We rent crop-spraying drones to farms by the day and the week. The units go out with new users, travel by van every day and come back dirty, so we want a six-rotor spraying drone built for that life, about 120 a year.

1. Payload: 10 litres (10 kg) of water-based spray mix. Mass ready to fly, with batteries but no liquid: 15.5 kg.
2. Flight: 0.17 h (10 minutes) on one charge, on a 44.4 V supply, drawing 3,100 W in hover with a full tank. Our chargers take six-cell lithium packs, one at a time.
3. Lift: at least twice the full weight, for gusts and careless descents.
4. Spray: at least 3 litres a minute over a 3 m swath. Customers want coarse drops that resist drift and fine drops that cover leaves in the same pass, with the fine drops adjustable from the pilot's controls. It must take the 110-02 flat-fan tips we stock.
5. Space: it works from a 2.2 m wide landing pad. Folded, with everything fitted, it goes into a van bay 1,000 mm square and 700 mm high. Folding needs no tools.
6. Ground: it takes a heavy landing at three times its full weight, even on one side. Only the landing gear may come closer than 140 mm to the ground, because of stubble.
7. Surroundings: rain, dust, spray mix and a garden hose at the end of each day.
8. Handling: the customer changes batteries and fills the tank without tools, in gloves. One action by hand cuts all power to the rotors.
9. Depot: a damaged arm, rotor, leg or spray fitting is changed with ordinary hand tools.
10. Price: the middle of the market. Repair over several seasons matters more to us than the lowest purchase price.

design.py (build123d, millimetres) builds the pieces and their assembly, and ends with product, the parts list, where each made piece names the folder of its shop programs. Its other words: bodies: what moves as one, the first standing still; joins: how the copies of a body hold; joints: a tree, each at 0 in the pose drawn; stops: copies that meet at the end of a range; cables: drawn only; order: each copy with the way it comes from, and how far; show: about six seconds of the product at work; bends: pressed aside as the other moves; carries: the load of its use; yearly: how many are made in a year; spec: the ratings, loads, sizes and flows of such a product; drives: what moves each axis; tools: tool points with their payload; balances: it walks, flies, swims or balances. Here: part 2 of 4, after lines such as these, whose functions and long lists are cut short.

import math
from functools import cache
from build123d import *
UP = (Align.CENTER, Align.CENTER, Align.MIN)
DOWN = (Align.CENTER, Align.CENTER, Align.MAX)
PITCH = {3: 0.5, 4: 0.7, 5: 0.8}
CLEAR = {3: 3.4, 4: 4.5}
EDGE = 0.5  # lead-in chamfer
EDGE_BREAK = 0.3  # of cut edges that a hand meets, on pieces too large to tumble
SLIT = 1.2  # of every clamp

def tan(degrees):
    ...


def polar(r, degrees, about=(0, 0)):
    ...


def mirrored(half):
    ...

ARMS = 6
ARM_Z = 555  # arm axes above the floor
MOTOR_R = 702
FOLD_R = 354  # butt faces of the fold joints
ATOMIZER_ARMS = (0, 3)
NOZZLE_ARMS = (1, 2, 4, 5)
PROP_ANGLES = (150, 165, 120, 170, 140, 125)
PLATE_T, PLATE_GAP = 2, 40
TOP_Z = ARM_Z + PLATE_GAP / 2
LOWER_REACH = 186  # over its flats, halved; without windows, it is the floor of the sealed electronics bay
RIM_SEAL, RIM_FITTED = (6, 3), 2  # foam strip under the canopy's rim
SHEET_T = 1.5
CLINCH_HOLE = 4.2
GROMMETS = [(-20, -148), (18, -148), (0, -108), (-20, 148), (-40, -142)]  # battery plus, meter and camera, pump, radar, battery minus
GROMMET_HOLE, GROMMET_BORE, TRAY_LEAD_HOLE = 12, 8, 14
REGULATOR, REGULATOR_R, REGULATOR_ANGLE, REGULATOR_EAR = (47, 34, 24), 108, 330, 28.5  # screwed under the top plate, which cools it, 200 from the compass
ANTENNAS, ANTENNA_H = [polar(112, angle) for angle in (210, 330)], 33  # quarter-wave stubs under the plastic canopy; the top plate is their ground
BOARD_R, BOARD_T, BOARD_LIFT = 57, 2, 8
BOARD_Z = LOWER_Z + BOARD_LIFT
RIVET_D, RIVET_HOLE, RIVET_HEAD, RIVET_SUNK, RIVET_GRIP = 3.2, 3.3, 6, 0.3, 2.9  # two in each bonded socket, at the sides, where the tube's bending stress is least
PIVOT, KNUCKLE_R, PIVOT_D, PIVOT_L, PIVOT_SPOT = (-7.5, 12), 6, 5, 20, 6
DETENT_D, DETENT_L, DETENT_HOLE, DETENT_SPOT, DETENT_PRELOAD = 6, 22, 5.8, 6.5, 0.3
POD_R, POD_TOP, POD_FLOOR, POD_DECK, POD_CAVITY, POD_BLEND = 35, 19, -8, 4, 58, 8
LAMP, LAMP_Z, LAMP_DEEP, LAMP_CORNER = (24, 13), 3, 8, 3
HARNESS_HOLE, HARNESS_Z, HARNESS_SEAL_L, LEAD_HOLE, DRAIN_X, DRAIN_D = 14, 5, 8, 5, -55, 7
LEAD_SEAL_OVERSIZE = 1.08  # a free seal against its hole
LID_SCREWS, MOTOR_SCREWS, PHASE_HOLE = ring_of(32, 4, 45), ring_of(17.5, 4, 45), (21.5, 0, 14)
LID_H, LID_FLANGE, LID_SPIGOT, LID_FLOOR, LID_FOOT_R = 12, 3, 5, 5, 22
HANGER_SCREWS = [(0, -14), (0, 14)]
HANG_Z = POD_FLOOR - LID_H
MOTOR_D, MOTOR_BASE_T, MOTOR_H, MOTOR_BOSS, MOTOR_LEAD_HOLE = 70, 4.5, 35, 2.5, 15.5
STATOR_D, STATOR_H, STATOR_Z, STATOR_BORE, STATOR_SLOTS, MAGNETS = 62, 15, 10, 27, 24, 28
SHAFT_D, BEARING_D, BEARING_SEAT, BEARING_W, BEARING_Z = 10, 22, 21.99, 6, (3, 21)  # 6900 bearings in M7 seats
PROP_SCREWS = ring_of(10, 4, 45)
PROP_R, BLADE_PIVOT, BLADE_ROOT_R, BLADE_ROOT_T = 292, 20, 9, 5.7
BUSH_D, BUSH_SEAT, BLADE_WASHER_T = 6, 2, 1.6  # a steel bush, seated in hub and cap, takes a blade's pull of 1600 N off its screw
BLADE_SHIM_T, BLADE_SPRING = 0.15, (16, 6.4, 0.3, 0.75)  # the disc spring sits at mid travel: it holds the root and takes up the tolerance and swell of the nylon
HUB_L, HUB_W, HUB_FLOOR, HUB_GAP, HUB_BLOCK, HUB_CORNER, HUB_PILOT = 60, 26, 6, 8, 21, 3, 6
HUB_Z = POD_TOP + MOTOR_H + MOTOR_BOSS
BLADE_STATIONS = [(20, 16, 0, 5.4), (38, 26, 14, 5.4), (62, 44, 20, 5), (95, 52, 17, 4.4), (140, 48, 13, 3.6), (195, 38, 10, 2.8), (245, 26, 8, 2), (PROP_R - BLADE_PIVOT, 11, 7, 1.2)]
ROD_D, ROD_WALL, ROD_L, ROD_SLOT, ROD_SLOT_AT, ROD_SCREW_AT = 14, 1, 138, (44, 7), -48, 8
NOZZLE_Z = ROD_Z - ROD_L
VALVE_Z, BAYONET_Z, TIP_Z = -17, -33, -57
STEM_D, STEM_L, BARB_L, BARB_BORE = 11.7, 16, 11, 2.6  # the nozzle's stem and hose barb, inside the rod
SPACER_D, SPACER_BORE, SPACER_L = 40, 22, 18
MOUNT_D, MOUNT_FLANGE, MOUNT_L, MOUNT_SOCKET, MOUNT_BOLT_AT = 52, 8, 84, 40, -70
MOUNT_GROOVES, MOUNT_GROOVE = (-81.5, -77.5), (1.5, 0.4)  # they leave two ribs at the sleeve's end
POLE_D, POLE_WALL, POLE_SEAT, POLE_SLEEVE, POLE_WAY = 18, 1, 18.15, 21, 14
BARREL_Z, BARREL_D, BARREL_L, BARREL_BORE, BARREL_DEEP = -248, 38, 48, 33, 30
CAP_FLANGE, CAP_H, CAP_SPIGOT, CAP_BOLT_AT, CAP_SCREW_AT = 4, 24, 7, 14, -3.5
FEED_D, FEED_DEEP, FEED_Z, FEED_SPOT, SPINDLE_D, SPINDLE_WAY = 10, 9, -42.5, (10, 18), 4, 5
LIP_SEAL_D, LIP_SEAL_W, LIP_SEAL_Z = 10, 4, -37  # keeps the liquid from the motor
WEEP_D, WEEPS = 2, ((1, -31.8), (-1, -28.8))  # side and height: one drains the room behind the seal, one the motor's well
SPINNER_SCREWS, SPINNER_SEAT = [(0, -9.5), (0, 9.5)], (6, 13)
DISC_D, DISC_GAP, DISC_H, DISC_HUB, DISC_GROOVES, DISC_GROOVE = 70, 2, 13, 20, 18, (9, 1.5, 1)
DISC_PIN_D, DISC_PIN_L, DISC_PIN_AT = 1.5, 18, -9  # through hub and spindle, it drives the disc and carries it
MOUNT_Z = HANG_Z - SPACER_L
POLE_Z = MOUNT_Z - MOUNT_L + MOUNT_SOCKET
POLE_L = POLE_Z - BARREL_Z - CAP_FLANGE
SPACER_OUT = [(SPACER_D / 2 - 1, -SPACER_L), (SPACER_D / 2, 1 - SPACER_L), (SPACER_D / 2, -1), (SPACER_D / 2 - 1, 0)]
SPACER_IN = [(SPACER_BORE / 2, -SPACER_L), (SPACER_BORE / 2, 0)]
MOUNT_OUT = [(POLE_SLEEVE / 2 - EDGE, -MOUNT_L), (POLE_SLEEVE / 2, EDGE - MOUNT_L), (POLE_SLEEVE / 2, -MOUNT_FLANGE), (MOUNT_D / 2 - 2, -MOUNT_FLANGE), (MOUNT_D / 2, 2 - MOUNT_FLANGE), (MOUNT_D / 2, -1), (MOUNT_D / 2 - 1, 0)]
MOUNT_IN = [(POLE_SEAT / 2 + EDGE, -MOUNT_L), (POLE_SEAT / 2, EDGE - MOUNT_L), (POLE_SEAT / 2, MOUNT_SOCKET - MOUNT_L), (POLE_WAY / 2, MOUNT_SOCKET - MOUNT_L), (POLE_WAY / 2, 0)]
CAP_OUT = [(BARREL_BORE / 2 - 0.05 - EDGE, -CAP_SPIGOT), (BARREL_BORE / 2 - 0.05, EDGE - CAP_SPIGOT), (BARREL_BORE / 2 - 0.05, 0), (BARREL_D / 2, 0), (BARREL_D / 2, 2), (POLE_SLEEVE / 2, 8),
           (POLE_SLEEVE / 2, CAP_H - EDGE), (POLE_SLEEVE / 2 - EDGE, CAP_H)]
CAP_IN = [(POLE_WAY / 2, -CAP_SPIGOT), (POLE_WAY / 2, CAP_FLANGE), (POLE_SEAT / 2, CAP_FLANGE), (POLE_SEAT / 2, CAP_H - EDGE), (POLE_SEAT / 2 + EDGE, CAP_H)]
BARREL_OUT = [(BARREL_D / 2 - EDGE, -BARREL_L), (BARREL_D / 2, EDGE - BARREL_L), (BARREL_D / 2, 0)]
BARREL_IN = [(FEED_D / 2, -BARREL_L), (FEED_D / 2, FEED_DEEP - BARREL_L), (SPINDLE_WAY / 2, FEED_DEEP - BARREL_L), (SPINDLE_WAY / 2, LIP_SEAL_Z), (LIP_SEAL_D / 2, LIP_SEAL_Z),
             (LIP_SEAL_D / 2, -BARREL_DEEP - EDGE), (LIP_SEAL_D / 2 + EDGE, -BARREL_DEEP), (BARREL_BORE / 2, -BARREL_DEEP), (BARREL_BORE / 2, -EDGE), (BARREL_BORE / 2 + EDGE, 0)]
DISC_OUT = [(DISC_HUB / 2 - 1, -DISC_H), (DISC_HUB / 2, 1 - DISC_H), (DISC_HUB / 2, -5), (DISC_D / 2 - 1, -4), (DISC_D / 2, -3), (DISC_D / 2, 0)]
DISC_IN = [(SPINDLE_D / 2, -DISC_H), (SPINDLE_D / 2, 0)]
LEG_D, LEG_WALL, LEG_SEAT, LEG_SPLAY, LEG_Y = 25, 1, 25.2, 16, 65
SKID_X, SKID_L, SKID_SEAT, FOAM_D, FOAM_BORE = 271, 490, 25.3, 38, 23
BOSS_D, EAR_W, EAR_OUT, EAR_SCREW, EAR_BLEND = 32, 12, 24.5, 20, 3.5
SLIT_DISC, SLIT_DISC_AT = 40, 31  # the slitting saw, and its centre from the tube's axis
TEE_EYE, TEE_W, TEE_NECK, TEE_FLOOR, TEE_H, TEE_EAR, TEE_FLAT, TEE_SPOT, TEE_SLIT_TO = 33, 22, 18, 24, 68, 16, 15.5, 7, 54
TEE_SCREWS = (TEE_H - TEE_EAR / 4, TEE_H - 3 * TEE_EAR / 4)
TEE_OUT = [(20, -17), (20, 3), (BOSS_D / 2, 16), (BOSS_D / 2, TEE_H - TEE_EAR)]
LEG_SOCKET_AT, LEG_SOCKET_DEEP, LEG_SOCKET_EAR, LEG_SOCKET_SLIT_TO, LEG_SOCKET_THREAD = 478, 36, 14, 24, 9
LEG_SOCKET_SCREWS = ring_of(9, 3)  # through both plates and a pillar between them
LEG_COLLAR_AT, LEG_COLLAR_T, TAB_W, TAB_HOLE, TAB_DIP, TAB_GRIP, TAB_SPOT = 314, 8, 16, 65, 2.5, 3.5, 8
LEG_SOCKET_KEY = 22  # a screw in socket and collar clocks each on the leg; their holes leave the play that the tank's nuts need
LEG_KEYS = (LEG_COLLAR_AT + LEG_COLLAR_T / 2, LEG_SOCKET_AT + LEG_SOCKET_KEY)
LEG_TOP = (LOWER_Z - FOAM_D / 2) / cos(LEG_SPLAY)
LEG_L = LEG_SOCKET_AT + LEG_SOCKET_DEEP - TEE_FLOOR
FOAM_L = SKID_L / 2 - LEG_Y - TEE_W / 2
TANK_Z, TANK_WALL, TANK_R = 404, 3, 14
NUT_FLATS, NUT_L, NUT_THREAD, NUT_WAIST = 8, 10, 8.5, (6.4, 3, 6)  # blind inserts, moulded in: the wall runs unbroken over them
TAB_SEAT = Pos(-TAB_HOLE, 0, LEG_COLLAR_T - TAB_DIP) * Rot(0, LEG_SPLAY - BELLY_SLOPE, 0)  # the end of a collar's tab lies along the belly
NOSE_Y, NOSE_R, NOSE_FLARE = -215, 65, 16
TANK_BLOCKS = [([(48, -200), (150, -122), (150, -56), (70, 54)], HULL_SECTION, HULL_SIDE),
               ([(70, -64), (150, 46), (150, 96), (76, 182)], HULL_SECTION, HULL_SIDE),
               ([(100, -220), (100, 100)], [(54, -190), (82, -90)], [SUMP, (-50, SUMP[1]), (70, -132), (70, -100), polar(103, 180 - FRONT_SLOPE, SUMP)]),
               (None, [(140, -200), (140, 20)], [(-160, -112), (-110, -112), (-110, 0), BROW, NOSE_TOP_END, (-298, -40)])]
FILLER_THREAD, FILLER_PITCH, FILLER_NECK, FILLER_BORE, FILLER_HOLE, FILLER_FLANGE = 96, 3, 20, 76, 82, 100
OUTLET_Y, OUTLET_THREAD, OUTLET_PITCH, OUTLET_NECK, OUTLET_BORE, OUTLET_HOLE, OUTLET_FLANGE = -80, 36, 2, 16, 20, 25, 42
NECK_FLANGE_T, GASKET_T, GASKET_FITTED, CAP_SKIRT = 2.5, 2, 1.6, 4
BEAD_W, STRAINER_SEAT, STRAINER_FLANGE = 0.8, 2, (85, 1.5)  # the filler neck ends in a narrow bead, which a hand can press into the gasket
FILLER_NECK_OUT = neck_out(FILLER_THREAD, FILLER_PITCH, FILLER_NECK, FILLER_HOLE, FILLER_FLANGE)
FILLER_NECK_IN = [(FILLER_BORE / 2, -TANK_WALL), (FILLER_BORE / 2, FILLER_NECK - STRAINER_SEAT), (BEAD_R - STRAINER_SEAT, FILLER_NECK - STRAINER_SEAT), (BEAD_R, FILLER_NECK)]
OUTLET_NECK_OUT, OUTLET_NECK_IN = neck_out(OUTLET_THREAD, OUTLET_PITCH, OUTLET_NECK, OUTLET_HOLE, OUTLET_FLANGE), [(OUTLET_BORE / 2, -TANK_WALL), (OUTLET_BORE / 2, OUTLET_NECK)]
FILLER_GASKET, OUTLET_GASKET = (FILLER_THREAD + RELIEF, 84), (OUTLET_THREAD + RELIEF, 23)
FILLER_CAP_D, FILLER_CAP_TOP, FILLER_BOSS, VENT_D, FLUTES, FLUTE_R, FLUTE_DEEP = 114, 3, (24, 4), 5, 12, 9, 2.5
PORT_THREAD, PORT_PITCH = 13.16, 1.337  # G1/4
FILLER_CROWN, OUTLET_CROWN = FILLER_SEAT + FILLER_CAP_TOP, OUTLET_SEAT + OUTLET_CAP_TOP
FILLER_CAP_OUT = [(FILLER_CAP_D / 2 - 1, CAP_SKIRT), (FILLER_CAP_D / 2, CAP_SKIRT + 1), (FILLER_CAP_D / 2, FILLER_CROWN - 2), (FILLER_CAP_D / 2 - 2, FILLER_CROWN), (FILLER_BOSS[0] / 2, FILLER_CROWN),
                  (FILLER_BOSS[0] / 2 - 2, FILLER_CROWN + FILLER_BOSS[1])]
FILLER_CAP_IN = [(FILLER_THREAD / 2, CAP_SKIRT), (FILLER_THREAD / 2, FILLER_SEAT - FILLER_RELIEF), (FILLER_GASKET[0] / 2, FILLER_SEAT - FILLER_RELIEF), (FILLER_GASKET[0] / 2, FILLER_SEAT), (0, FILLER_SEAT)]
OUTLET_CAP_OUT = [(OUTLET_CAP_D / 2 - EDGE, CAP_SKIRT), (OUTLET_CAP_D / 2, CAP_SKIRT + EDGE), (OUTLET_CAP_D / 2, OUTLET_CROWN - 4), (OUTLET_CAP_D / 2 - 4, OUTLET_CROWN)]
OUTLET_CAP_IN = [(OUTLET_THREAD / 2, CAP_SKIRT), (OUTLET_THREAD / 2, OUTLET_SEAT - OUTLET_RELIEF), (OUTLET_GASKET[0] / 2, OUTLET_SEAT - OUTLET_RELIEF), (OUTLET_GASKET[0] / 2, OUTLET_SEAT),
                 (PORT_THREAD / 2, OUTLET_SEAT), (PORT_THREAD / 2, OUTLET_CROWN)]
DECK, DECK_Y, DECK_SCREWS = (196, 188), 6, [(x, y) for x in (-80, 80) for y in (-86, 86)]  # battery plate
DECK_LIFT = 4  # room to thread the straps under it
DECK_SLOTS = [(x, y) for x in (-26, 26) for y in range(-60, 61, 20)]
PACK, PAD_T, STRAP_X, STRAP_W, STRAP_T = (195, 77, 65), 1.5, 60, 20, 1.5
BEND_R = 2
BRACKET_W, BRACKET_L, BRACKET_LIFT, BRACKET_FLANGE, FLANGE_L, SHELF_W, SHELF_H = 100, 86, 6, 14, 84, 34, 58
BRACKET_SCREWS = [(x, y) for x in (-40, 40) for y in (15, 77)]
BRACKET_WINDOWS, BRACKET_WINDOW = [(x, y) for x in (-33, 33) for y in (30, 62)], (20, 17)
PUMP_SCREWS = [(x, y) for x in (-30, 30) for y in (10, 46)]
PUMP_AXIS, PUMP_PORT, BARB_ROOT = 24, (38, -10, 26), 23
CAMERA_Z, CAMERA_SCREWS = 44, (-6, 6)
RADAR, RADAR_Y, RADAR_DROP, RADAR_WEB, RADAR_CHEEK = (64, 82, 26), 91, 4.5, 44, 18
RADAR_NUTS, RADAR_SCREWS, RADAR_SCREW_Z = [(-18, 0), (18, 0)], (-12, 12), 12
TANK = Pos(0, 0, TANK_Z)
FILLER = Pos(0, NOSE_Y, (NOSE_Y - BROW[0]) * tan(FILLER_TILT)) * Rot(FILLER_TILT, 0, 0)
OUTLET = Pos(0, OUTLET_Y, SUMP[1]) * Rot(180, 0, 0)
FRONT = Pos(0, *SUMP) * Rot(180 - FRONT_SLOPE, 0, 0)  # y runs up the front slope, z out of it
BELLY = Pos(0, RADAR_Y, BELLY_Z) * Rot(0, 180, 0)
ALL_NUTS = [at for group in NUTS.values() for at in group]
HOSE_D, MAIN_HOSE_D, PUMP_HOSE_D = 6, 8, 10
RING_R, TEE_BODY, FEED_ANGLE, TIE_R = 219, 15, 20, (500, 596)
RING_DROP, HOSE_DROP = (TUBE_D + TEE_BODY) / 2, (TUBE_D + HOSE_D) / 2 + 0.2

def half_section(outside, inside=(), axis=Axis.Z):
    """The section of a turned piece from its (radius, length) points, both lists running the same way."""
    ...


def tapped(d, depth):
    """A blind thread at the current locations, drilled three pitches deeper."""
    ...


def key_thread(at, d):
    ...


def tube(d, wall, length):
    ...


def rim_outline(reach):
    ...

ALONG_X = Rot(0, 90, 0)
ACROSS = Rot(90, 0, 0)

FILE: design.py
def make_atomizer_spacer():
    with BuildPart() as spacer:
        revolve(half_section(SPACER_OUT, SPACER_IN), Axis.Z)
        with Locations(*HANGER_SCREWS):
            Hole(CLEAR[3] / 2)
        with Locations(Pos(0, 0, -SPACER_L / 2) * ALONG_X):
            Cylinder(DRAIN_D / 2, SPACER_D, align=DOWN, mode=Mode.SUBTRACT)
    return spacer.part


def make_atomizer_mount():
    with BuildPart() as mount:
        revolve(half_section(MOUNT_OUT, MOUNT_IN), Axis.Z)
        with BuildSketch(Plane.XZ):
            with Locations(*[(POLE_SLEEVE / 2, z) for z in MOUNT_GROOVES]):
                Rectangle(2 * MOUNT_GROOVE[1], MOUNT_GROOVE[0], align=(Align.CENTER, Align.MIN))
        revolve(axis=Axis.Z, mode=Mode.SUBTRACT)
        with Locations(*HANGER_SCREWS):
            Hole(CLEAR[3] / 2)
        with Locations(Pos(0, 0, MOUNT_BOLT_AT) * ACROSS):
            Hole(CLEAR[3] / 2)
    return mount.part


POLE_BOLTS = (MOUNT_Z + MOUNT_BOLT_AT - POLE_Z, BARREL_Z + CAP_BOLT_AT - POLE_Z)


def make_atomizer_rod():
    with BuildPart() as rod:
        add(Pos(0, 0, -POLE_L) * tube(POLE_D, POLE_WALL, POLE_L))
        with Locations(*[Pos(0, 0, z) * ACROSS for z in POLE_BOLTS]):
            Hole(CLEAR[3] / 2)
    return rod.part


def make_atomizer_cap():
    with BuildPart() as cap:
        revolve(half_section(CAP_OUT, CAP_IN), Axis.Z)
        with Locations(Pos(0, 0, CAP_BOLT_AT) * ACROSS):
            Hole(CLEAR[3] / 2)
        with Locations(Pos(0, 0, CAP_SCREW_AT) * ACROSS):
            Hole(3 / 2)
    return cap.part


def make_atomizer_barrel():
    with BuildPart() as barrel:
        revolve(half_section(BARREL_OUT, BARREL_IN), Axis.Z)
        with Locations(Pos(0, 0, CAP_SCREW_AT) * ACROSS):
            Hole(CLEAR[3] / 2)
        with Locations(*[Pos(*at, -BARREL_L) * Rot(180, 0, 0) for at in SPINNER_SCREWS]):
            CounterBoreHole(CLEAR[3] / 2, SPINNER_SEAT[0] / 2, SPINNER_SEAT[1], BARREL_L - BARREL_DEEP)
        with Locations(Pos(-FEED_SPOT[1], 0, FEED_Z) * Rot(0, -90, 0)):  # M5 inlet to the feed chamber
            Cylinder(FEED_SPOT[0] / 2, 5, align=UP, mode=Mode.SUBTRACT)
            Hole(5 / 2, 7)
            Hole((5 - PITCH[5]) / 2, FEED_SPOT[1])
        with Locations(*[Pos(0, 0, z) * Rot(0, 90 * side, 0) for side, z in WEEPS]):
            Cylinder(WEEP_D / 2, BARREL_D, align=UP, mode=Mode.SUBTRACT)
    return barrel.part


def make_atomizer_disc():
    start, wide, deep = DISC_GROOVE
    with BuildPart() as disc:
        revolve(half_section(DISC_OUT, DISC_IN), Axis.Z)
        with BuildSketch():
            with PolarLocations(start + DISC_D / 4, DISC_GROOVES):
                SlotCenterToCenter(DISC_D / 2, wide)  # each groove throws one thread of drops
        extrude(amount=-deep, mode=Mode.SUBTRACT)
        with Locations(Pos(0, 0, DISC_PIN_AT) * ALONG_X):
            Hole(DISC_PIN_D / 2)
    return disc.part


# ================================================================ landing gear
def boss_outline(ears, tab=False):
    """The section of a clamp on a leg: a round boss with an ear at each of these angles."""
    with BuildSketch() as outline:
        Circle(BOSS_D / 2)
        for angle in ears:
            Rectangle(EAR_OUT, EAR_W, rotation=angle, align=(Align.MIN, Align.CENTER))
        if tab:
            SlotCenterPoint((-TAB_HOLE / 2, 0), (0, 0), TAB_W)
        fillet(outline.vertices().filter_by(lambda v: abs(math.hypot(v.X, v.Y) - BOSS_D / 2) < 0.01), EAR_BLEND)
        fillet(outline.vertices().filter_by(lambda v: abs(math.hypot(v.X, v.Y) - math.hypot(EAR_OUT, EAR_W / 2)) < 0.01), 1.5)
    return outline.sketch


def clamp_slit(angle, screws, z0, z1):
    """What the drill, the tap and the slitting saw take from one ear; the screws, at these heights, come from the ear's left."""
    with Locations(*[Rot(0, 0, angle) * Pos(EAR_SCREW, 0, z) * ACROSS for z in screws]):
        Cylinder(3 / 2, EAR_W + 2, mode=Mode.SUBTRACT)
        Cylinder(CLEAR[3] / 2, EAR_W / 2 + 1, align=DOWN, mode=Mode.SUBTRACT)
    with BuildSketch(Plane.XZ.rotated((0, 0, angle))) as saw:
        with Locations((SLIT_DISC_AT, (z0 + z1) / 2)):
            SlotCenterToCenter(z1 - z0, SLIT_DISC, rotation=90)
    extrude(saw.sketch, amount=SLIT / 2, both=True, mode=Mode.SUBTRACT)


def leg_seat(z, way, depth):
    """The bore for a leg, with its lead-in, from the face at z."""
    with Locations(Plane((0, 0, z), z_dir=(0, 0, way))):
        Cylinder(LEG_SEAT / 2, depth, align=UP, mode=Mode.SUBTRACT)
        Cone(LEG_SEAT / 2 + EDGE, LEG_SEAT / 2, EDGE, align=UP, mode=Mode.SUBTRACT)


SOCKET_TOP = Pos(0, 0, LEG_TOP - LEG_SOCKET_AT) * Rot(0, LEG_SPLAY, 0)
TO_SIDE = Rot(-90, 0, 0)


def make_leg_socket():
    with BuildPart() as socket:
        Cylinder(BOSS_D / 2, 2 * LEG_SOCKET_DEEP, align=UP)
        extrude(boss_outline([0]), amount=LEG_SOCKET_EAR)
        split(bisect_by=Plane(SOCKET_TOP), keep=Keep.BOTTOM)
        leg_seat(0, 1, LEG_SOCKET_DEEP)
        clamp_slit(0, [LEG_SOCKET_EAR / 2], -SLIT_DISC, LEG_SOCKET_SLIT_TO)
        key_thread(Pos(0, 0, LEG_SOCKET_KEY) * TO_SIDE, BOSS_D)
        with Locations(*[SOCKET_TOP * Pos(*at) for at in LEG_SOCKET_SCREWS]):
            tapped(4, LEG_SOCKET_THREAD)
    return socket.part


def make_leg():
    with BuildPart() as leg:
        add(tube(LEG_D, LEG_WALL, LEG_L))
        with Locations(*[Pos(0, 0, z - TEE_FLOOR) * TO_SIDE for z in LEG_KEYS]):
            Cylinder(CLEAR[3] / 2, LEG_D, align=UP, mode=Mode.SUBTRACT)
    return leg.part


def make_leg_collar():
    """Clamps on a leg; the tank rests on its tab."""
    with BuildPart() as collar:
        extrude(boss_outline([0], tab=True), amount=LEG_COLLAR_T)
        leg_seat(LEG_COLLAR_T, -1, LEG_COLLAR_T)
        clamp_slit(0, [LEG_COLLAR_T / 2], -SLIT_DISC, SLIT_DISC)
        key_thread(Pos(0, 0, LEG_COLLAR_T / 2) * TO_SIDE, BOSS_D)
        split(bisect_by=Plane(TAB_SEAT), keep=Keep.BOTTOM)
        with Locations(TAB_SEAT * Pos(0, 0, -TAB_GRIP)):
            Cylinder(TAB_SPOT / 2, LEG_COLLAR_T, align=DOWN, mode=Mode.SUBTRACT)
            Hole(CLEAR[4] / 2)
    return collar.part


def tee_eye():
    """The eye round the skid, seen along it."""
    with BuildSketch() as eye:
        Circle(TEE_EYE / 2)
        Rectangle(TEE_EYE, TEE_NECK, align=(Align.CENTER, Align.MIN))
    return eye.sketch


def make_skid_tee():
    with BuildPart() as tee:
        extrude(Plane.XZ * tee_eye(), amount=TEE_W / 2, both=True)
        with Locations((0, 0, TEE_NECK)):
            Box(TEE_EYE, TEE_EYE, TEE_H, align=UP)
        revolve(half_section(TEE_OUT), Axis.Z, mode=Mode.INTERSECT)
        extrude(Pos(0, 0, TEE_H) * Rot(0, 0, 90) * boss_outline([0, 180]), amount=-TEE_EAR)
        leg_seat(TEE_H, -1, TEE_H - TEE_FLOOR)
        for angle in (90, 270):
            clamp_slit(angle, TEE_SCREWS, TEE_SLIT_TO, TEE_H + SLIT_DISC)
        with Locations(Pos(0, TEE_W / 2) * TO_SIDE):
            CounterSinkHole(SKID_SEAT / 2, SKID_SEAT / 2 + EDGE, counter_sink_angle=90)
        with Locations(*[Rot(0, 90 * s, 0) * Pos(0, 0, TEE_FLAT) for s in (-1, 1)]):
            Cylinder(TEE_SPOT / 2, 2, align=UP, mode=Mode.SUBTRACT)
            Hole(CLEAR[3] / 2, TEE_FLAT)
    return tee.part


def make_skid_tube():
    with BuildPart() as skid:
        add(ACROSS * Pos(0, 0, -SKID_L / 2) * tube(LEG_D, LEG_WALL, SKID_L))
        chamfer(skid.edges().filter_by(GeomType.CIRCLE), EDGE_BREAK)
        with Locations(*[Pos(0, y) * ALONG_X for y in (-LEG_Y, LEG_Y)]):
            Hole(CLEAR[3] / 2)
    return skid.part


def make_skid_foam():
    return tube(FOAM_D, (FOAM_D - FOAM_BORE) / 2, FOAM_L)


# ================================================================ tank
def tank_block(plan, section, side, inset):
    """One block of the tank with all its edges rounded; without a plan it is the round nose."""
    with BuildSketch() as top:
        if plan:
            Polygon(*mirrored(plan), align=None)
        else:
            tangent = polar(NOSE_R, -NOSE_FLARE, (0, NOSE_Y))
            cheeks = mirrored([tangent, polar(100, 90 - NOSE_FLARE, tangent), (60, -100)])
            with BuildLine():
                Polyline(*cheeks)
                ThreePointArc(cheeks[-1], (0, NOSE_Y - NOSE_R), tangent)
            make_face()
        offset(amount=-TANK_R, kind=Kind.INTERSECTION)
    with BuildPart() as block:
        extrude(top.sketch, amount=400, both=True)
        for plane, corners in ((Plane.XZ, mirrored(section)), (Plane.YZ, side)):
            with BuildSketch(plane):
                Polygon(*corners, align=None)
                offset(amount=-TANK_R, kind=Kind.INTERSECTION)
            extrude(amount=400, both=True, mode=Mode.INTERSECT)
        offset(amount=TANK_R - inset, kind=Kind.ARC)
    return block.part


@cache
def tank_body(inset):
    """The moulded shape, drawn in by inset."""
    with BuildPart() as body:
        for views in TANK_BLOCKS:
            add(tank_block(*views, inset))
    return body.part


def nut_body():
    """The outside of a tank nut: its hexagon takes the screw's torque, and its waist the pull."""
    waist, start, end = NUT_WAIST
    with BuildPart() as body:
        with BuildSketch():
            RegularPolygon(NUT_FLATS / 2, 6, major_radius=False)
        extrude(amount=-NUT_L)
        with Locations((0, 0, -start)):
            Cylinder(NUT_FLATS, end - start, align=DOWN, mode=Mode.SUBTRACT)
            Cylinder(waist / 2, end - start, align=DOWN)
    return body.part


def nut_boss():
    """The skin that melts onto a nut inside the tank."""
    with BuildPart() as boss:
        with BuildSketch(Plane.XY.offset(-TANK_WALL)):
            RegularPolygon(NUT_FLATS / 2 + TANK_WALL, 6, major_radius=False)
            fillet(vertices(), TANK_WALL + 1)
        extrude(amount=-NUT_L)
        fillet(boss.faces().sort_by(Axis.Z)[0].edges(), TANK_WALL + EDGE)
        root = boss.faces().sort_by(Axis.Z)[-1].edges()
        with Locations((0, 0, -TANK_WALL)):
            Cylinder(NUT_FLATS + 1, TANK_WALL / 2, align=UP)
        fillet([edge for edge in boss.edges() if edge in root], 1)
    return boss.part


def make_tank():
    with BuildPart() as tank:
        add(tank_body(0))
        add(tank_body(TANK_WALL), mode=Mode.SUBTRACT)
        with Locations(*ALL_NUTS):
            add(nut_boss())
            add(nut_body(), mode=Mode.SUBTRACT)
        for at, d in ((FILLER, FILLER_HOLE), (OUTLET, OUTLET_HOLE)):
            with Locations(at):
                Hole(d / 2, TANK_WALL + 1)
    return tank.part


def make_filler_neck():
    with BuildPart() as neck:
        revolve(half_section(FILLER_NECK_OUT, FILLER_NECK_IN), Axis.Z)
    return neck.part


def make_outlet_neck():
    with BuildPart() as neck:
        revolve(half_section(OUTLET_NECK_OUT, OUTLET_NECK_IN), Axis.Z)
    return neck.part


def make_filler_cap():
    with BuildPart() as cap:
        revolve(half_section(FILLER_CAP_OUT, FILLER_CAP_IN), Axis.Z)
        with PolarLocations(FILLER_CAP_D / 2 + FLUTE_R - FLUTE_DEEP, FLUTES):
            Hole(FLUTE_R)
        Hole(VENT_D / 2)
    return cap.part


def make_outlet_cap():
    with BuildPart() as cap:
        revolve(half_section(OUTLET_CAP_OUT, OUTLET_CAP_IN), Axis.Z)
    return cap.part


def gasket(outside, inside):
    with BuildPart() as ring:
        Cylinder(outside / 2, GASKET_T, align=UP)
        Hole(inside / 2)
    return ring.part


def make_filler_gasket():
    return gasket(*FILLER_GASKET)


def make_outlet_gasket():
    return gasket(*OUTLET_GASKET)


def make_battery_plate():
    with BuildPart() as plate:
        with BuildSketch():
            RectangleRounded(*DECK, 8)
            with Locations(*DECK_SCREWS):
                Circle(CLEAR[4] / 2, mode=Mode.SUBTRACT)
            with GridLocations(2 * STRAP_X, 2 * PACK[1] + 2, 2, 2):
                SlotOverall(STRAP_W + 6, 4, mode=Mode.SUBTRACT)
            for x, y in DECK_SLOTS:
                with Locations((x, y)):
                    SlotOverall(44, 8, rotation=math.copysign(30, x), mode=Mode.SUBTRACT)
        extrude(amount=SHEET_T)
    return plate.part


def channel(width, height):
    """The section of a sheet channel that stands on its web, by its outside sizes."""
    with BuildSketch() as section:
        with Locations((0, height)):
            RectangleRounded(width, 2 * height, BEND_R + SHEET_T)
            RectangleRounded(width - 2 * SHEET_T, 2 * height - 2 * SHEET_T, BEND_R, mode=Mode.SUBTRACT)
            Rectangle(2 * width, 2 * height, align=(Align.CENTER, Align.MIN), mode=Mode.SUBTRACT)
    return section.sketch


def make_pump_bracket():
    with BuildPart() as bracket:
        extrude(Plane.XZ * channel(BRACKET_W, BRACKET_FLANGE), amount=-FLANGE_L)
        with BuildPart():  # the camera's shelf
            extrude(Plane.YZ * Pos(BRACKET_L / 2 + BEND_R + SHEET_T, 0) * channel(BRACKET_L, SHELF_H), amount=SHELF_W / 2, both=True)
            split(bisect_by=Plane.XZ.offset(-BRACKET_L / 2), keep=Keep.BOTTOM)
        with BuildSketch():
            for d, places in ((CLEAR[4], BRACKET_SCREWS), (CLINCH_HOLE, PUMP_SCREWS)):
                with Locations(*places):
                    Circle(d / 2)
            with Locations(*BRACKET_WINDOWS):
                RectangleRounded(*BRACKET_WINDOW, 4)
        extrude(amount=SHEET_T, mode=Mode.SUBTRACT)
        with Locations(*[Pos(x, BRACKET_L, CAMERA_Z) * ACROSS for x in CAMERA_SCREWS]):
            Hole(CLEAR[3] / 2, 10)
    return bracket.part


def make_radar_bracket():
    with BuildPart() as bracket:
        extrude(Plane.XZ * channel(RADAR[0] + 2 * SHEET_T, RADAR_CHEEK), amount=RADAR_WEB / 2, both=True)
        with Locations(*RADAR_NUTS):
            Hole(CLEAR[4] / 2)
        with Locations(*[Pos(0, y, RADAR_SCREW_Z) * ALONG_X for y in RADAR_SCREWS]):
            Hole(CLEAR[3] / 2)
    return bracket.part


# ================================================================ bought: fasteners
def make_screw(kind, d, length):
    """ISO 4762 cap or ISO 7380 button head."""
    with BuildPart() as screw:
        if kind == "ISO4762":
            r, high, key = {3: 2.75, 4: 3.5}[d], d, {3: 2.5, 4: 3}[d]
            head = [(r, 0), (r, 0.9 * high), (0.9 * r, high)]
        else:
            r, high, key = 0.95 * d, 0.55 * d, {3: 2, 4: 2.5}[d]
            head = [(r, 0), (r, 0.15 * high), (0.9 * r, 0.42 * high), (0.45 * r, high)]
        revolve(half_section([(0.38 * d, -length), (d / 2, 0.12 * d - length), (d / 2, 0), *head]), Axis.Z)
        with BuildSketch(Plane.XY.offset(high)):
            RegularPolygon(key / 2, 6, major_radius=False)
        extrude(amount=-0.55 * high, mode=Mode.SUBTRACT)
    return screw.part


def make_lock_nut():
    with BuildPart() as nut:
        with BuildSketch():
            RegularPolygon(2.75, 6, major_radius=False)
        extrude(amount=2.4)
        with Locations((0, 0, 2.4)):
            Cone(2.6, 2.2, 1.6, align=UP)
        Hole(3 / 2)
    return nut.part


def make_ring(outside, bore, length):
    """Washers, spacers and plain rings."""
    return tube(outside, (outside - bore) / 2, length)


def make_o_ring(bore, cord):
    with BuildPart() as ring:
        Torus((bore + cord) / 2, cord / 2)
    return ring.part


def make_clinch_nut():
    with BuildPart() as nut:
        revolve(half_section([(CLINCH_HOLE / 2, -0.9), (CLINCH_HOLE / 2, 0), (3.15, 0), (3.15, 1.5)], [(1.5, -0.9), (1.5, 1.5)]), Axis.Z)
    return nut.part


def make_standoff(length, stud):
    with BuildPart() as standoff:
        with BuildSketch():
            RegularPolygon(2.75, 6, major_radius=False, rotation=30)
        extrude(amount=length)
        with Locations((0, 0, length)):
            Hole(3 / 2, 6)
        if stud:
            Cylinder(3 / 2, 6, align=DOWN)
        else:
            Hole(3 / 2, 6)
    return standoff.part


def make_tank_nut():
    with BuildPart() as nut:
        add(nut_body())
        Hole(4 / 2, NUT_THREAD)
    return nut.part


def make_hinge_pin():
    with BuildPart() as pin:
        Cylinder(PIVOT_D / 2, PIVOT_L, align=UP)
        chamfer(pin.edges().filter_by(GeomType.CIRCLE), 0.4)
    return pin.part


def make_detent():
    with BuildPart() as rod:
        Cylinder(DETENT_D / 2, DETENT_L)
    return rod.part


def make_rivet():
    """Drawn set, its head flush, so that the sleeve slides over it."""
    r, head = RIVET_D / 2, RIVET_HEAD / 2
    with BuildPart() as rivet:
        revolve(half_section([(r, -RIVET_GRIP - 3), (1.4 * r, -RIVET_GRIP - 1), (1.4 * r, -RIVET_GRIP), (r, -RIVET_GRIP), (r, (r - head) / tan(59)), (head, 0)], [(0, -2), (0.8, -2), (0.8, 0)]), Axis.Z)
    return rivet.part


def make_spring_pin():
    with BuildPart() as pin:
        Cylinder(DISC_PIN_D / 2, DISC_PIN_L)
        Hole(0.3 * DISC_PIN_D)
        Box(DISC_PIN_D, 0.2, DISC_PIN_L, align=(Align.MIN, Align.CENTER, Align.CENTER), mode=Mode.SUBTRACT)
    return pin.part


def make_blade_spring():
    """A disc spring, drawn at its free height about its middle."""
    outside, bore, thick, high = BLADE_SPRING
    with BuildPart() as spring:
        with BuildSketch(Plane.XZ):
            Polygon((outside / 2, -high / 2), (outside / 2, thick - high / 2), (bore / 2, high / 2), (bore / 2, high / 2 - thick), align=None)
        revolve(axis=Axis.Z)
    return spring.part


def make_circlip():
    with BuildPart() as clip:
        with BuildSketch():
            with Locations((0, 0.35)):
                Circle(6.25)
            with Locations((-2.7, -5.6), (2.7, -5.6)):
                Circle(1.5)
            Circle(4.8, mode=Mode.SUBTRACT)
            Rectangle(2.6, 10, align=(Align.CENTER, Align.MAX), mode=Mode.SUBTRACT)
        extrude(amount=1)
    return clip.part


def make_grommet():
    r = GROMMET_HOLE / 2
    with BuildPart() as grommet:
        revolve(half_section([(r + 0.5, -2), (r + 1.5, 0), (r, 0), (r, PLATE_T), (r + 2, PLATE_T), (r + 1, PLATE_T + 2)], [(GROMMET_BORE / 2, -2), (GROMMET_BORE / 2, PLATE_T + 2)]), Axis.Z)
    return grommet.part


def make_lead_seal(hole, leads, length):
    """Drawn free: its hole squeezes it onto the leads. It is slit to go round them, which isn't drawn"""
    with BuildPart() as seal:
        Cylinder(LEAD_SEAL_OVERSIZE * hole / 2, length, align=UP)
        for y, d in leads:
            with Locations((0, y)):
                Hole(d / 2)
    return seal.part


def make_rim_seal():
    wide, high = RIM_SEAL
    with BuildPart() as seal:
        extrude(rim_outline(LOWER_REACH) - rim_outline(LOWER_REACH - wide), amount=high)
    return seal.part


def make_cable_tie(first, second, apart):
    """Drawn shut round two round things of these diameters, the second below the first; it lies across x."""
    lean = math.degrees(math.asin((first - second) / 2 / apart))
    with BuildPart() as tie:
        for grow, mode in ((1, Mode.ADD), (0, Mode.SUBTRACT)):
            a, b = first / 2 + grow, second / 2 + grow
            upper, lower = polar(a, -lean), polar(b, -lean, (0, -apart))
            with BuildSketch(Plane.YZ):
                with BuildLine():
                    ThreePointArc(upper, (0, a), (-upper[0], upper[1]))
                    Line((-upper[0], upper[1]), (-lower[0], lower[1]))
                    ThreePointArc((-lower[0], lower[1]), (0, -apart - b), lower)
                    Line(lower, upper)
                make_face()
            extrude(amount=1.8, both=True, mode=mode)
        with Locations((0, first / 2 + 2.3, 0)):
            Box(5.5, 4, 5)
    return tie.part

def make_ear_clamp(d):
    with BuildPart() as clip:
        Cylinder(d / 2 + 0.5, 5, align=UP)
        with Locations((d / 2 + 1, 0)):
            Box(3, 4, 5, align=UP)  # the pinched ear
        Hole(d / 2)
    return clip.part


# ================================================================ bought: drives
def make_motor_base():
    with BuildPart() as base:
        top = BEARING_Z[1] + BEARING_W
        revolve(half_section([(MOTOR_D / 2, 0), (MOTOR_D / 2, MOTOR_BASE_T - 1), (MOTOR_D / 2 - 1, MOTOR_BASE_T), (STATOR_BORE / 2, MOTOR_BASE_T), (STATOR_BORE / 2, top)],
                             [(BEARING_SEAT / 2, 0), (BEARING_SEAT / 2, BEARING_Z[0] + BEARING_W), (9.7, BEARING_Z[0] + BEARING_W), (9.7, BEARING_Z[1]), (BEARING_SEAT / 2, BEARING_Z[1]), (BEARING_SEAT / 2, top)]), Axis.Z)
        with Locations(*MOTOR_SCREWS):
            Hole(4 / 2)
        with Locations(PHASE_HOLE[:2]):
            Hole(MOTOR_LEAD_HOLE / 2)
    return base.part


def make_motor_stator():
    with BuildPart() as stator:
        Cylinder(STATOR_D / 2, STATOR_H, align=UP)
        with Locations((0, 0, STATOR_H / 2)):
            Cylinder(STATOR_D / 2 - 2.5, STATOR_H + 6)  # the coils stand out above and below the teeth
        with PolarLocations(STATOR_D / 2, STATOR_SLOTS, 180 / STATOR_SLOTS):
            Box(24, 1.2, 4 * STATOR_H, mode=Mode.SUBTRACT)
        Hole(STATOR_BORE / 2)
    return stator.part


def make_motor_bell():
    r, seat = MOTOR_D / 2, BEARING_Z[1] + BEARING_W
    with BuildPart() as bell:
        revolve(half_section([(SHAFT_D / 2 - EDGE, 0.5), (SHAFT_D / 2, 1), (SHAFT_D / 2, BEARING_Z[0] - 1.1), (4.8, BEARING_Z[0] - 1.1), (4.8, BEARING_Z[0]), (SHAFT_D / 2, BEARING_Z[0]), (SHAFT_D / 2, seat),
                              (6.5, seat), (6.5, seat + 2.5), (27, seat + 2.5), (r - 1.8, seat), (r - 1.8, MOTOR_BASE_T + 0.7), (r, MOTOR_BASE_T + 0.7), (r, 24), (r - 0.5, 24.5), (r, 25), (r, seat + 1),
                              (r - 7, MOTOR_H), (14, MOTOR_H), (14, MOTOR_H + MOTOR_BOSS), (HUB_PILOT / 2 - 0.02, MOTOR_H + MOTOR_BOSS), (HUB_PILOT / 2 - 0.02, MOTOR_H + MOTOR_BOSS + 4)]), Axis.Z)
        with Locations((0, 0, STATOR_Z)):
            with PolarLocations(STATOR_D / 2 + 1.4, MAGNETS):
                Box(2, 5.5, STATOR_H, align=UP)
        with BuildSketch(Plane.XY.offset(seat)):
            with PolarLocations(21, 6, 30):
                SlotOverall(15, 8, rotation=90)  # cooling windows between six spokes
        extrude(amount=MOTOR_H, mode=Mode.SUBTRACT)
        with Locations(*[(*at, MOTOR_H + MOTOR_BOSS) for at in PROP_SCREWS]):
            Hole(3 / 2, 6)
    return bell.part


def blade(hand):
    """A 23 x 8.8 inch folding blade along x from its pivot; hand 1 lifts when it turns anticlockwise from above."""
    with BuildPart() as part:
        for x, chord, angle, thick in BLADE_STATIONS:
            camber = 0.04 * chord * (angle > 0)
            with BuildSketch(Plane.YZ.offset(x) * Rot(0, 0, hand * angle)):
                with BuildLine():
                    tail, nose = (-hand * 0.55 * chord, 0), (hand * 0.45 * chord, 0)
                    for side in (1, -1):
                        Spline(tail, (-hand * 0.2 * chord, 0.8 * camber + side * 0.36 * thick), (hand * 0.2 * chord, camber + side * 0.48 * thick), nose)
                make_face()
        loft()
        with BuildSketch():
            Circle(BLADE_ROOT_R)
            with Locations((BLADE_STATIONS[0][0] / 2 + 0.5, 0)):
                Rectangle(BLADE_STATIONS[0][0] + 1, 2 * BLADE_ROOT_R)
        extrude(amount=BLADE_ROOT_T / 2, both=True)
        Hole(BUSH_D / 2 + 0.05)
    return part.part


def make_left_blade():
    return blade(1)


def make_right_blade():
    return blade(-1)


ESC_H, ESC_HEADER, ESC_HEADER_X = 15, (32, 8, 9), -3
ESC_Z = HANG_Z + LID_FLOOR
POWER_SOCKETS, PHASE_SOCKETS, THROTTLE_SOCKET = (9.5, 4.5), (-5.5, -10.5, -15.5), -1.5  # along the header: battery and throttle on one side, the motor on the other
BULLET_D, BULLET_PIN, BULLET_SLEEVE = 3.5, 6, (4.8, 5)


def on_header(x, side):
    """A socket of the speed controller, in the pod, with z pointing out of it."""
    return Pos(x, side * ESC_HEADER[1] / 2, HARNESS_Z) * Rot(-90 * side, 0, 0)


BULLETS = [on_header(x, -1) for x in POWER_SOCKETS] + [on_header(x, 1) for x in PHASE_SOCKETS]


def make_speed_controller():
    with BuildPart() as controller:
        Cylinder(21, ESC_H, align=UP)
        chamfer(controller.edges().sort_by(Axis.Z)[-1], 1.5)
        with Locations((ESC_HEADER_X, 0, ESC_H)):
            Box(*ESC_HEADER, align=UP)
        with Locations(*[Pos(0, 0, -ESC_Z) * at for at in BULLETS]):
            Cylinder(BULLET_D / 2, BULLET_PIN, align=DOWN, mode=Mode.SUBTRACT)
    return controller.part


def make_bullet_plug():
    r, (sleeve, length) = BULLET_D / 2, BULLET_SLEEVE
    with BuildPart() as plug:
        revolve(half_section([(r - EDGE, -BULLET_PIN), (r, EDGE - BULLET_PIN), (r, 0), (sleeve / 2, 0), (sleeve / 2, length)]), Axis.Z)
    return plug.part


def make_lamp():
    with BuildPart() as lamp:
        with BuildSketch(Plane.YZ):
            RectangleRounded(LAMP[0] - 0.2, LAMP[1] - 0.2, LAMP_CORNER)
        extrude(amount=LAMP_DEEP + 4)
        fillet(lamp.faces().sort_by(Axis.X)[-1].edges(), 2)
    return lamp.part


def make_atomizer_motor():
    with BuildPart() as motor:
        revolve(half_section([(14, 0), (14, 21), (13, 22)], [(SPINDLE_D / 2 + 0.02, 0), (SPINDLE_D / 2 + 0.02, 4), (7.3, 4), (7.3, 19), (0, 19)]), Axis.Z)
        with Locations(*SPINNER_SCREWS):
            Hole(3 / 2, 4)
    return motor.part


SPINDLE_L = BARREL_L - BARREL_DEEP + DISC_GAP + DISC_H


def make_atomizer_spindle():
    with BuildPart() as spindle:
        revolve(half_section([(SPINDLE_D / 2 - 0.4, -SPINDLE_L), (SPINDLE_D / 2 - 0.01, 0.4 - SPINDLE_L), (SPINDLE_D / 2 - 0.01, 4), (7, 4), (7, 18.9)]), Axis.Z)
        with Locations(Pos(0, 0, DISC_H + DISC_PIN_AT - SPINDLE_L) * ALONG_X):
            Hole(DISC_PIN_D / 2)
    return spindle.part


def make_lip_seal():
    """Drawn free, its lip toward the liquid."""
    r, lip = LIP_SEAL_D / 2 + 0.1, SPINDLE_D / 2 - 0.15
    with BuildPart() as seal:
        with BuildSketch(Plane.XZ):
            Polygon((r - 1, 0), (r, 0), (r, LIP_SEAL_W), (lip + 0.6, LIP_SEAL_W), (lip, 1), (lip + 0.4, 0.4), (lip + 1, 0.4), (lip + 1.3, LIP_SEAL_W - 1), (r - 1, LIP_SEAL_W - 1), align=None)
        revolve(axis=Axis.Z)
    return seal.part


def make_atomizer_controller():
    with BuildPart() as controller:
        Cylinder(SPACER_BORE / 2 - 1, 12, align=DOWN)
    return controller.part


PUMP_SPINDLE = Pos(0, 0, PUMP_AXIS) * Rot(-90, 0, 0)


def make_pump():
    """Motor at the top, crankcase, and the head with two opposed barbs and five cover screws."""
    with BuildPart() as pump:
        with BuildSketch() as case:
            with Locations((0, 5)):
                Rectangle(2 * BARB_ROOT, 54)
            fillet(case.vertices().group_by(Axis.Y)[0], 13)
        extrude(amount=42)
        with Locations(PUMP_SPINDLE):
            with Locations((0, 0, 32)):
                Cylinder(22.5, 48, align=UP)
        chamfer(pump.faces().sort_by(Axis.Y)[-1].edges(), 3)
        with BuildSketch():
            with Locations((0, 10), (0, 46)):
                SlotCenterToCenter(60, 10)
        extrude(amount=4)
        with Locations(*PUMP_SCREWS):
            Hole(CLEAR[3] / 2)
        with BuildSketch(Plane.XY.offset(42)):
            with Locations((0, 12)):
                SlotOverall(34, 16)
            with Locations((-8, -4), (8, -4)):
                SlotOverall(24, 9, rotation=90)
        extrude(amount=4)
        with Locations(*[(x, y, 42) for x, y in ((0, -18), (-19, -2), (19, -2), (-19, 26), (19, 26))]):
            Cone(3, 2.2, 2, align=UP)
        for side in (-1, 1):
            with Locations(Pos(0, *PUMP_PORT[1:]) * Rot(0, side * 90, 0)):
                Cylinder(4, PUMP_PORT[0] - 5, align=UP)
                with Locations((0, 0, PUMP_PORT[0] - 10), (0, 0, PUMP_PORT[0] - 5)):
                    Cone(4.8, 3.8, 5, align=UP)
        with Locations(Pos(0, *PUMP_PORT[1:]) * ALONG_X):
            Hole(2.8)
        add(PUMP_SPINDLE * pump_rotor(0.05, 1), mode=Mode.SUBTRACT)
    return pump.part


def pump_rotor(play, room):
    with BuildPart() as rotor:
        revolve(half_section([(4 + play, 8), (4 + play, 40 - room), (18 + room, 40 - room), (18 + room, 70 + room), (4 + play, 70 + room), (4 + play, 79 + room)]), Axis.Z)
        with Locations((0 if room else 1.5, 0, 18)):
            Cylinder(8 + 3 * room, 8 + 2 * room)  # the eccentric that works the diaphragm
    return rotor.part


def make_pump_rotor():
    return pump_rotor(0, 0)


# ================================================================ bought: liquid
VALVE_CAP_D, LUG_D, LUG_DROP = 20, 3, 6


def make_nozzle_body():
    """Anti-drip body: the hose is clipped on its barb before the stem goes into the rod, and the valve on its side opens at 0.7 bar."""
    with BuildPart() as body:
        revolve(half_section([(7, BAYONET_Z - 12), (7, BAYONET_Z), (9, BAYONET_Z), (9, -2), (ROD_D / 2, 0), (STEM_D / 2, 0), (STEM_D / 2, STEM_L),
                              (2.3, STEM_L), (2.3, STEM_L + 5), (2.7, STEM_L + 5), (1.8, STEM_L + BARB_L)]), Axis.Z)
        with Locations(Pos(0, 0, VALVE_Z) * ALONG_X):
            Cylinder(8, 12, align=UP)
            with Locations((0, 0, 11)):
                Cylinder(15, 16, align=UP)
                chamfer(body.faces().sort_by(Axis.X)[-1].edges(), 2)
                with PolarLocations(16.5, 10):
                    Cylinder(2.5, 16, align=UP, mode=Mode.SUBTRACT)
            with Locations((0, 0, 27)):
                Hole(VALVE_CAP_D / 2, 4)
            with Locations((0, 0, 24)):
                Cylinder(VALVE_CAP_D / 2 + 2, 2, mode=Mode.SUBTRACT)  # the nut holds the cap by its flange
        with Locations(Pos(0, 0, BAYONET_Z - LUG_DROP) * ALONG_X):
            Cylinder(LUG_D / 2, 21)
        Cylinder(2, -TIP_Z, align=DOWN, mode=Mode.SUBTRACT)
        Hole(BARB_BORE / 2)
        with Locations(Pos(-ROD_D / 2, 0, ROD_SCREW_AT) * ALONG_X):
            Hole(3 / 2, 4.3)
    return body.part


def make_valve_cap():
    with BuildPart() as cap:
        r = VALVE_CAP_D / 2
        revolve(half_section([(r + 2, -4), (r + 2, -2), (r, -2), (r, 10)]), Axis.Z)
        fillet(cap.edges().filter_by(GeomType.CIRCLE).sort_by(Axis.Z)[-1], 5)
    return cap.part


def make_bayonet_cap():
    drop = TIP_Z - BAYONET_Z
    with BuildPart() as cap:
        revolve(half_section([(9, drop), (12.5, drop + 4), (12.5, -2), (11, 0)]), Axis.Z)
        with BuildSketch(Plane.YZ):
            Polygon((-10, drop + 2), (10, drop + 2), (18, drop + 5), (18, drop + 11), (11, -4), (-11, -4), (-18, drop + 11), (-18, drop + 5), align=None)
        extrude(amount=2, both=True)
        Hole(7, -drop - 2)
        Hole(4.5)
        with Locations(Pos(0, 0, -LUG_DROP) * ALONG_X):
            Hole(LUG_D / 2)  # the body's two lugs rest here after a quarter turn
    return cap.part


def make_spray_tip():
    with BuildPart() as tip:
        revolve(half_section([(2.5, -8), (4.5, -5), (4.5, 2), (7, 2), (7, 12)], [(0.6, -8), (0.6, -5), (2, -3), (2, 12)]), Axis.Z)
        with Locations((0, 0, -8)):
            Box(10, 0.9, 3, mode=Mode.SUBTRACT)  # the slit that spreads the fan
    return tip.part


def fitting(ports):
    """A push-in fitting whose ports (direction, tube, reach) meet at its origin."""
    with BuildPart() as body:
        for way, d, reach in ports:
            with Locations(Plane((0, 0, 0), z_dir=way)):
                Cylinder(d / 2 + 2, reach, align=UP)
                with Locations((0, 0, reach)):
                    Cylinder(d / 2 + 3.5, 11, align=DOWN)
        for way, d, reach in ports:
            with Locations(Plane((0, 0, 0), z_dir=way)):
                Cylinder(d / 2 - 1, reach, align=UP, mode=Mode.SUBTRACT)
                with Locations((0, 0, reach)):
                    Hole(d / 2 + 0.05, 10)
    return body.part


REACH, COLLAR_H, ORIFICE = 19, 4, 0.7


def make_tee(branch):
    return fitting([((0, 1, 0), MAIN_HOSE_D, REACH), ((0, -1, 0), MAIN_HOSE_D, REACH), ((1, 0, 0), branch, REACH)])


def make_union(first, second):
    return fitting([((0, 0, -1), first, REACH - 3), ((0, 0, 1), second, REACH - 3)])


def make_metering_valve():
    """Holds the ring main's pressure back from an open atomizer, and keeps the tank from siphoning out through it."""
    with BuildPart() as valve:
        add(make_union(HOSE_D, HOSE_D))
        Cylinder(HOSE_D / 2, 1)
        Hole(ORIFICE / 2)
    return valve.part


def make_vent_valve():
    """A duckbill: air goes in as the tank empties, and no liquid comes out."""
    with BuildPart() as valve:
        r, grip = VENT_D / 2, FILLER_CAP_TOP + FILLER_BOSS[1]
        revolve(half_section([(1.2, -grip - 7), (r + 0.7, -grip - 1), (r + 0.7, -grip), (r + 0.2, -grip), (r + 0.2, 0), (r + 1.4, 0), (r + 1.4, 1)], [(0, -grip - 6.5), (1.2, -grip), (1.2, 1)]), Axis.Z)
    return valve.part


def make_release_collar(d):
    with BuildPart() as collar:
        revolve(half_section([(d / 2 + 1.5, 0), (d / 2 + 1.5, 1), (d / 2 + 3.2, 1), (d / 2 + 3.2, COLLAR_H - 0.6), (d / 2 + 2.6, COLLAR_H)], [(d / 2 + 0.05, 0), (d / 2 + 0.05, COLLAR_H)]), Axis.Z)
    return collar.part


ELBOWS = {HOSE_D: (5, 4, 8, 13), PUMP_HOSE_D: (PORT_THREAD, 7, 16, 16.5)}  # thread, its length, hexagon, height of the tube's axis


def make_elbow(d):
    thread, length, hexagon, high = ELBOWS[d]
    with BuildPart() as elbow:
        Cylinder(thread / 2, length, align=DOWN)
        with BuildSketch():
            RegularPolygon(hexagon / 2, 6, major_radius=False)
        extrude(amount=4)
        Cylinder(d / 2 + 0.8, high + d / 2 + 2.2, align=UP)
        with Locations(Pos(0, 0, high) * ALONG_X):
            Cylinder(d / 2 + 2, REACH + 3, align=UP)
            with Locations((0, 0, REACH + 3)):
                Cylinder(d / 2 + 3.5, 12, align=DOWN)
                Hole(d / 2 + 0.05, 10)
            Cylinder(d / 2 - 1.7, REACH, align=UP, mode=Mode.SUBTRACT)
        with Locations((0, 0, high + d / 2 - 1.5)):
            Cylinder(d / 2 - 1.6, 2 * high + length, align=DOWN, mode=Mode.SUBTRACT)
    return elbow.part


def make_flow_meter():
    with BuildPart() as meter:
        add(make_union(PUMP_HOSE_D, PUMP_HOSE_D))
        with Locations(ALONG_X):
            Cylinder(13, 20)
        Hole(PUMP_HOSE_D / 2 - 1)
    return meter.part


def make_strainer():
    with BuildPart() as basket:
        rim, high = STRAINER_FLANGE[0] / 2, STRAINER_FLANGE[1]
        revolve(half_section([(26, -42), (FILLER_BORE / 2 - 0.5, 0), (rim, 0), (rim, high)], [(0, -41), (25.2, -41), (FILLER_BORE / 2 - 1.5, high)]), Axis.Z)
        with PolarLocations(15, 8):
            Box(14, 4, 100, mode=Mode.SUBTRACT)  # windows of 50 mesh
    return basket.part


# ================================================================ bought: electrics
def make_module(length, width, height, fan=0):
    """A cased unit on its pad of foam tape."""
    with BuildPart() as module:
        with BuildSketch():
            RectangleRounded(length, width, 4)
        extrude(amount=height)
        chamfer(module.faces().sort_by(Axis.Z)[-1].edges(), 1.2)
        if fan:
            with Locations((0, 0, height)):
                Box(fan, fan, 6, align=UP)
                with Locations((0, 0, 6)):
                    Hole(fan / 2 - 1.5, 5)
                Cylinder(fan / 5, 5, align=UP)
                with PolarLocations(fan / 3, 7):
                    Box(fan / 4, 1, 4, align=UP)
    return module.part


def make_satellite_receiver():
    with BuildPart() as puck:
        Cylinder(27, 15, align=UP)
        fillet(puck.edges().sort_by(Axis.Z)[-1], 6)
    return puck.part


def make_regulator():
    with BuildPart() as regulator:
        add(make_module(*REGULATOR))
        with BuildSketch():
            SlotCenterToCenter(2 * REGULATOR_EAR, 9)
            with Locations((-REGULATOR_EAR, 0), (REGULATOR_EAR, 0)):
                Circle(CLEAR[3] / 2, mode=Mode.SUBTRACT)
        extrude(amount=PLATE_T)
    return regulator.part


def make_antenna():
    with BuildPart() as antenna:
        revolve(half_section([(9, 0), (9, 5), (4, 7), (3, ANTENNA_H)]), Axis.Z)
        fillet(antenna.edges().filter_by(GeomType.CIRCLE).sort_by(Axis.Z)[-1], 2)
    return antenna.part


def make_radar():
    with BuildPart() as radar:
        add(make_module(*RADAR))
        with Locations(*[Pos(s * RADAR[0] / 2, y, RADAR_SCREW_Z - RADAR_DROP) * ALONG_X for s in (-1, 1) for y in RADAR_SCREWS]):
            Hole(3 / 2, 6)
    return radar.part


def make_camera():
    with BuildPart() as camera:
        add(make_module(22, 22, 19))
        with Locations(Pos(0, -10, 10) * ACROSS):
            Cylinder(7, 9, align=UP)
        with Locations(*[(x, 0) for x in CAMERA_SCREWS]):
            Hole(3 / 2, 6)
    return camera.part


def make_battery_pack():
    with BuildPart() as pack:
        Box(*PACK, align=UP)
        fillet(pack.edges(), 4)
        with Locations((PACK[0] / 2, 0, PACK[2] - 12)):  # the balance socket, over the two leads
            Box(6, 20, 6)
            Box(6, 18, 4, align=(Align.MIN, Align.CENTER, Align.CENTER), mode=Mode.SUBTRACT)
    return pack.part


def make_battery_pad():
    with BuildPart() as pad:
        Box(STRAP_W, 2 * PACK[1] - 4, PAD_T, align=DOWN)
    return pad.part


def make_battery_strap():
    with BuildPart() as strap:
        with BuildSketch(Plane.YZ) as loop:
            with Locations((0, (PACK[2] - PAD_T - SHEET_T) / 2)):
                Rectangle(2 * PACK[1] + 2 * STRAP_T, PACK[2] + PAD_T + SHEET_T + 2 * STRAP_T)
                fillet(loop.vertices().group_by(Axis.Y)[-1], 2)
                Rectangle(2 * PACK[1], PACK[2] + PAD_T + SHEET_T, mode=Mode.SUBTRACT)
        extrude(amount=STRAP_W / 2, both=True)
    return strap.part


XT60_NOSE, XT60_L, XT60_H = 7.6, 16, 8.2


def make_motor_socket():
    with BuildPart() as socket:
        with Locations((-2, 0)):
            Box(XT60_NOSE + 2, 15.5, XT60_H, align=(Align.MIN, Align.CENTER, Align.MIN))
        extrude(Plane.YZ.offset(XT60_NOSE) * xt60_key(), amount=XT60_NOSE)
    return socket.part


def xt60_key():
    """The nose of an XT60: its chamfered side is minus."""
    with BuildSketch() as key:
        with Locations((0, XT60_H / 2)):
            Rectangle(13.4, 6)
        chamfer(key.vertices().group_by(Axis.X)[0], 1.8)
    return key.sketch


def make_motor_plug():
    with BuildPart() as plug:
        Box(XT60_L, 15.5, XT60_H, align=(Align.MIN, Align.CENTER, Align.MIN))
        extrude(Plane.YZ * xt60_key(), amount=XT60_NOSE, mode=Mode.SUBTRACT)
    return plug.part


def make_connector(width, thick, height):
    """A mated plug and socket, keyed by its chamfered side."""
    with BuildPart() as pair:
        with BuildSketch() as section:
            Rectangle(width, thick)
            chamfer(section.vertices().group_by(Axis.X)[-1], thick / 4)
        extrude(amount=height)
        with Locations((0, 0, height / 2)):
            Box(2 * width, 2 * thick, 0.4, mode=Mode.SUBTRACT)
            Box(width - thick / 2, thick - 1, 1)
    return pair.part


def make_round_plug(d, length):
    """A mated round plug and socket."""
    r, half = d / 2, length / 2
    with BuildPart() as plug:
        revolve(half_section([(0.75 * r, -half), (r, 0.7 * r - half), (r, -0.3), (r - 0.5, 0), (r, 0.3), (r, half - 0.7 * r), (0.75 * r, half)]), Axis.Z)
    return plug.part


# ================================================================ where every copy stands
FLIP = Rot(180, 0, 0)
ALL = range(ARMS)
ARM = [Pos(0, 0, ARM_Z) * Rot(0, 0, 60 * k) for k in ALL]  # x runs out along the arm
JOINT = [arm * Pos(FOLD_R, 0) for arm in ARM]
POD = [arm * Pos(MOTOR_R, 0) for arm in ARM]
MOTOR = [pod * Pos(0, 0, POD_TOP) for pod in POD]
PROP = [pod * Pos(0, 0, HUB_Z) * Rot(0, 0, angle - 60 * k) for k, (pod, angle) in enumerate(zip(POD, PROP_ANGLES))]
PIVOTS = [prop * Rot(0, 0, turn) * Pos(BLADE_PIVOT, 0, HUB_FLOOR) for prop in PROP for turn in (0, 180)]
BLADES = [pivot * Pos(0, 0, BLADE_WASHER_T + BLADE_ROOT_T / 2) for pivot in PIVOTS]
SPRAY, SPIN = [POD[k] for k in NOZZLE_ARMS], [POD[k] for k in ATOMIZER_ARMS]
NOZZLE = [pod * Pos(0, 0, NOZZLE_Z) for pod in SPRAY]
BARREL = [pod * Pos(0, 0, BARREL_Z) for pod in SPIN]
INLET = [barrel * Pos(-FEED_SPOT[1], 0, FEED_Z) * Rot(0, -90, 0) for barrel in BARREL]
SKID = [Rot(0, 0, turn) * Pos(SKID_X, 0, FOAM_D / 2) for turn in (0, 180)]
LEG = [skid * Pos(0, y) * Rot(0, -LEG_SPLAY, 0) for skid in SKID for y in (-LEG_Y, LEG_Y)]
BOARD = Pos(0, 0, BOARD_Z + BOARD_T)
DECK_AT = TANK * Pos(0, DECK_Y, DECK_LIFT)
PACKS = DECK_AT * Pos(0, 0, SHEET_T + PAD_T)
BRACKET = TANK * FRONT * Pos(0, 0, BRACKET_LIFT)
PUMP = BRACKET * Pos(0, 0, SHEET_T)
SHELF = BRACKET * Pos(0, BRACKET_L + BEND_R + SHEET_T, CAMERA_Z) * Rot(-90, 0, 0)
HANGER = TANK * BELLY
DRAIN = TANK * OUTLET * Pos(0, 0, OUTLET_CROWN) * Rot(0, 0, 180)
METER = PUMP * Pos(-68, *PUMP_PORT[1:]) * ALONG_X
REDUCER = Location(Plane((168, -192, 248), z_dir=(5, -1, 7)))
TEE = [arm * Pos(RING_R, 0, -RING_DROP) for arm in ARM]
FEED = Pos(0, 0, ARM_Z - RING_DROP) * Rot(0, 0, FEED_ANGLE) * Pos(RING_R, 0) * ALONG_X
UNION = [POD[k] * (Pos(-28, 0, -200) * FLIP if k in ATOMIZER_ARMS else Pos(-52, 0, -40) * Rot(0, 115, 0)) for k in ALL]
HATCH_Z = TOP_Z + PLATE_T + SHEET_T
BATTERY_PLUG, ATOMIZER_PLUG = (12, 36), (9, 18)
MAIN_PLUG, RETURN_PLUG, SERIES_PLUG = Pos(*GROMMETS[0], 451), Pos(*GROMMETS[4], 451), Pos(-30, -88, 448) * Rot(0, 120, 0)
REGULATOR_AT = Pos(*polar(REGULATOR_R, REGULATOR_ANGLE), TOP_Z) * Rot(0, 0, REGULATOR_ANGLE + 90) * FLIP
LEAD_IN_Z, ATOMIZER_PLUG_X = HANG_Z - SPACER_L / 2, -34


def ear_screw(angle, z):
    return Rot(0, 0, angle) * Pos(EAR_SCREW, EAR_W / 2, z) * Rot(-90, 0, 0)


def level(z, points, turn=Rot(0, 0, 0)):
    return [Pos(*at, z) * turn for at in points]


def each(frames, *places):
    return [frame * place for frame in frames for place in places]


def mouth(way, reach):
    return Location(Plane(Vector(way) * reach, z_dir=way))


def elbow_mouth(d):
    return Pos(REACH + 3, 0, ELBOWS[d][3]) * ALONG_X
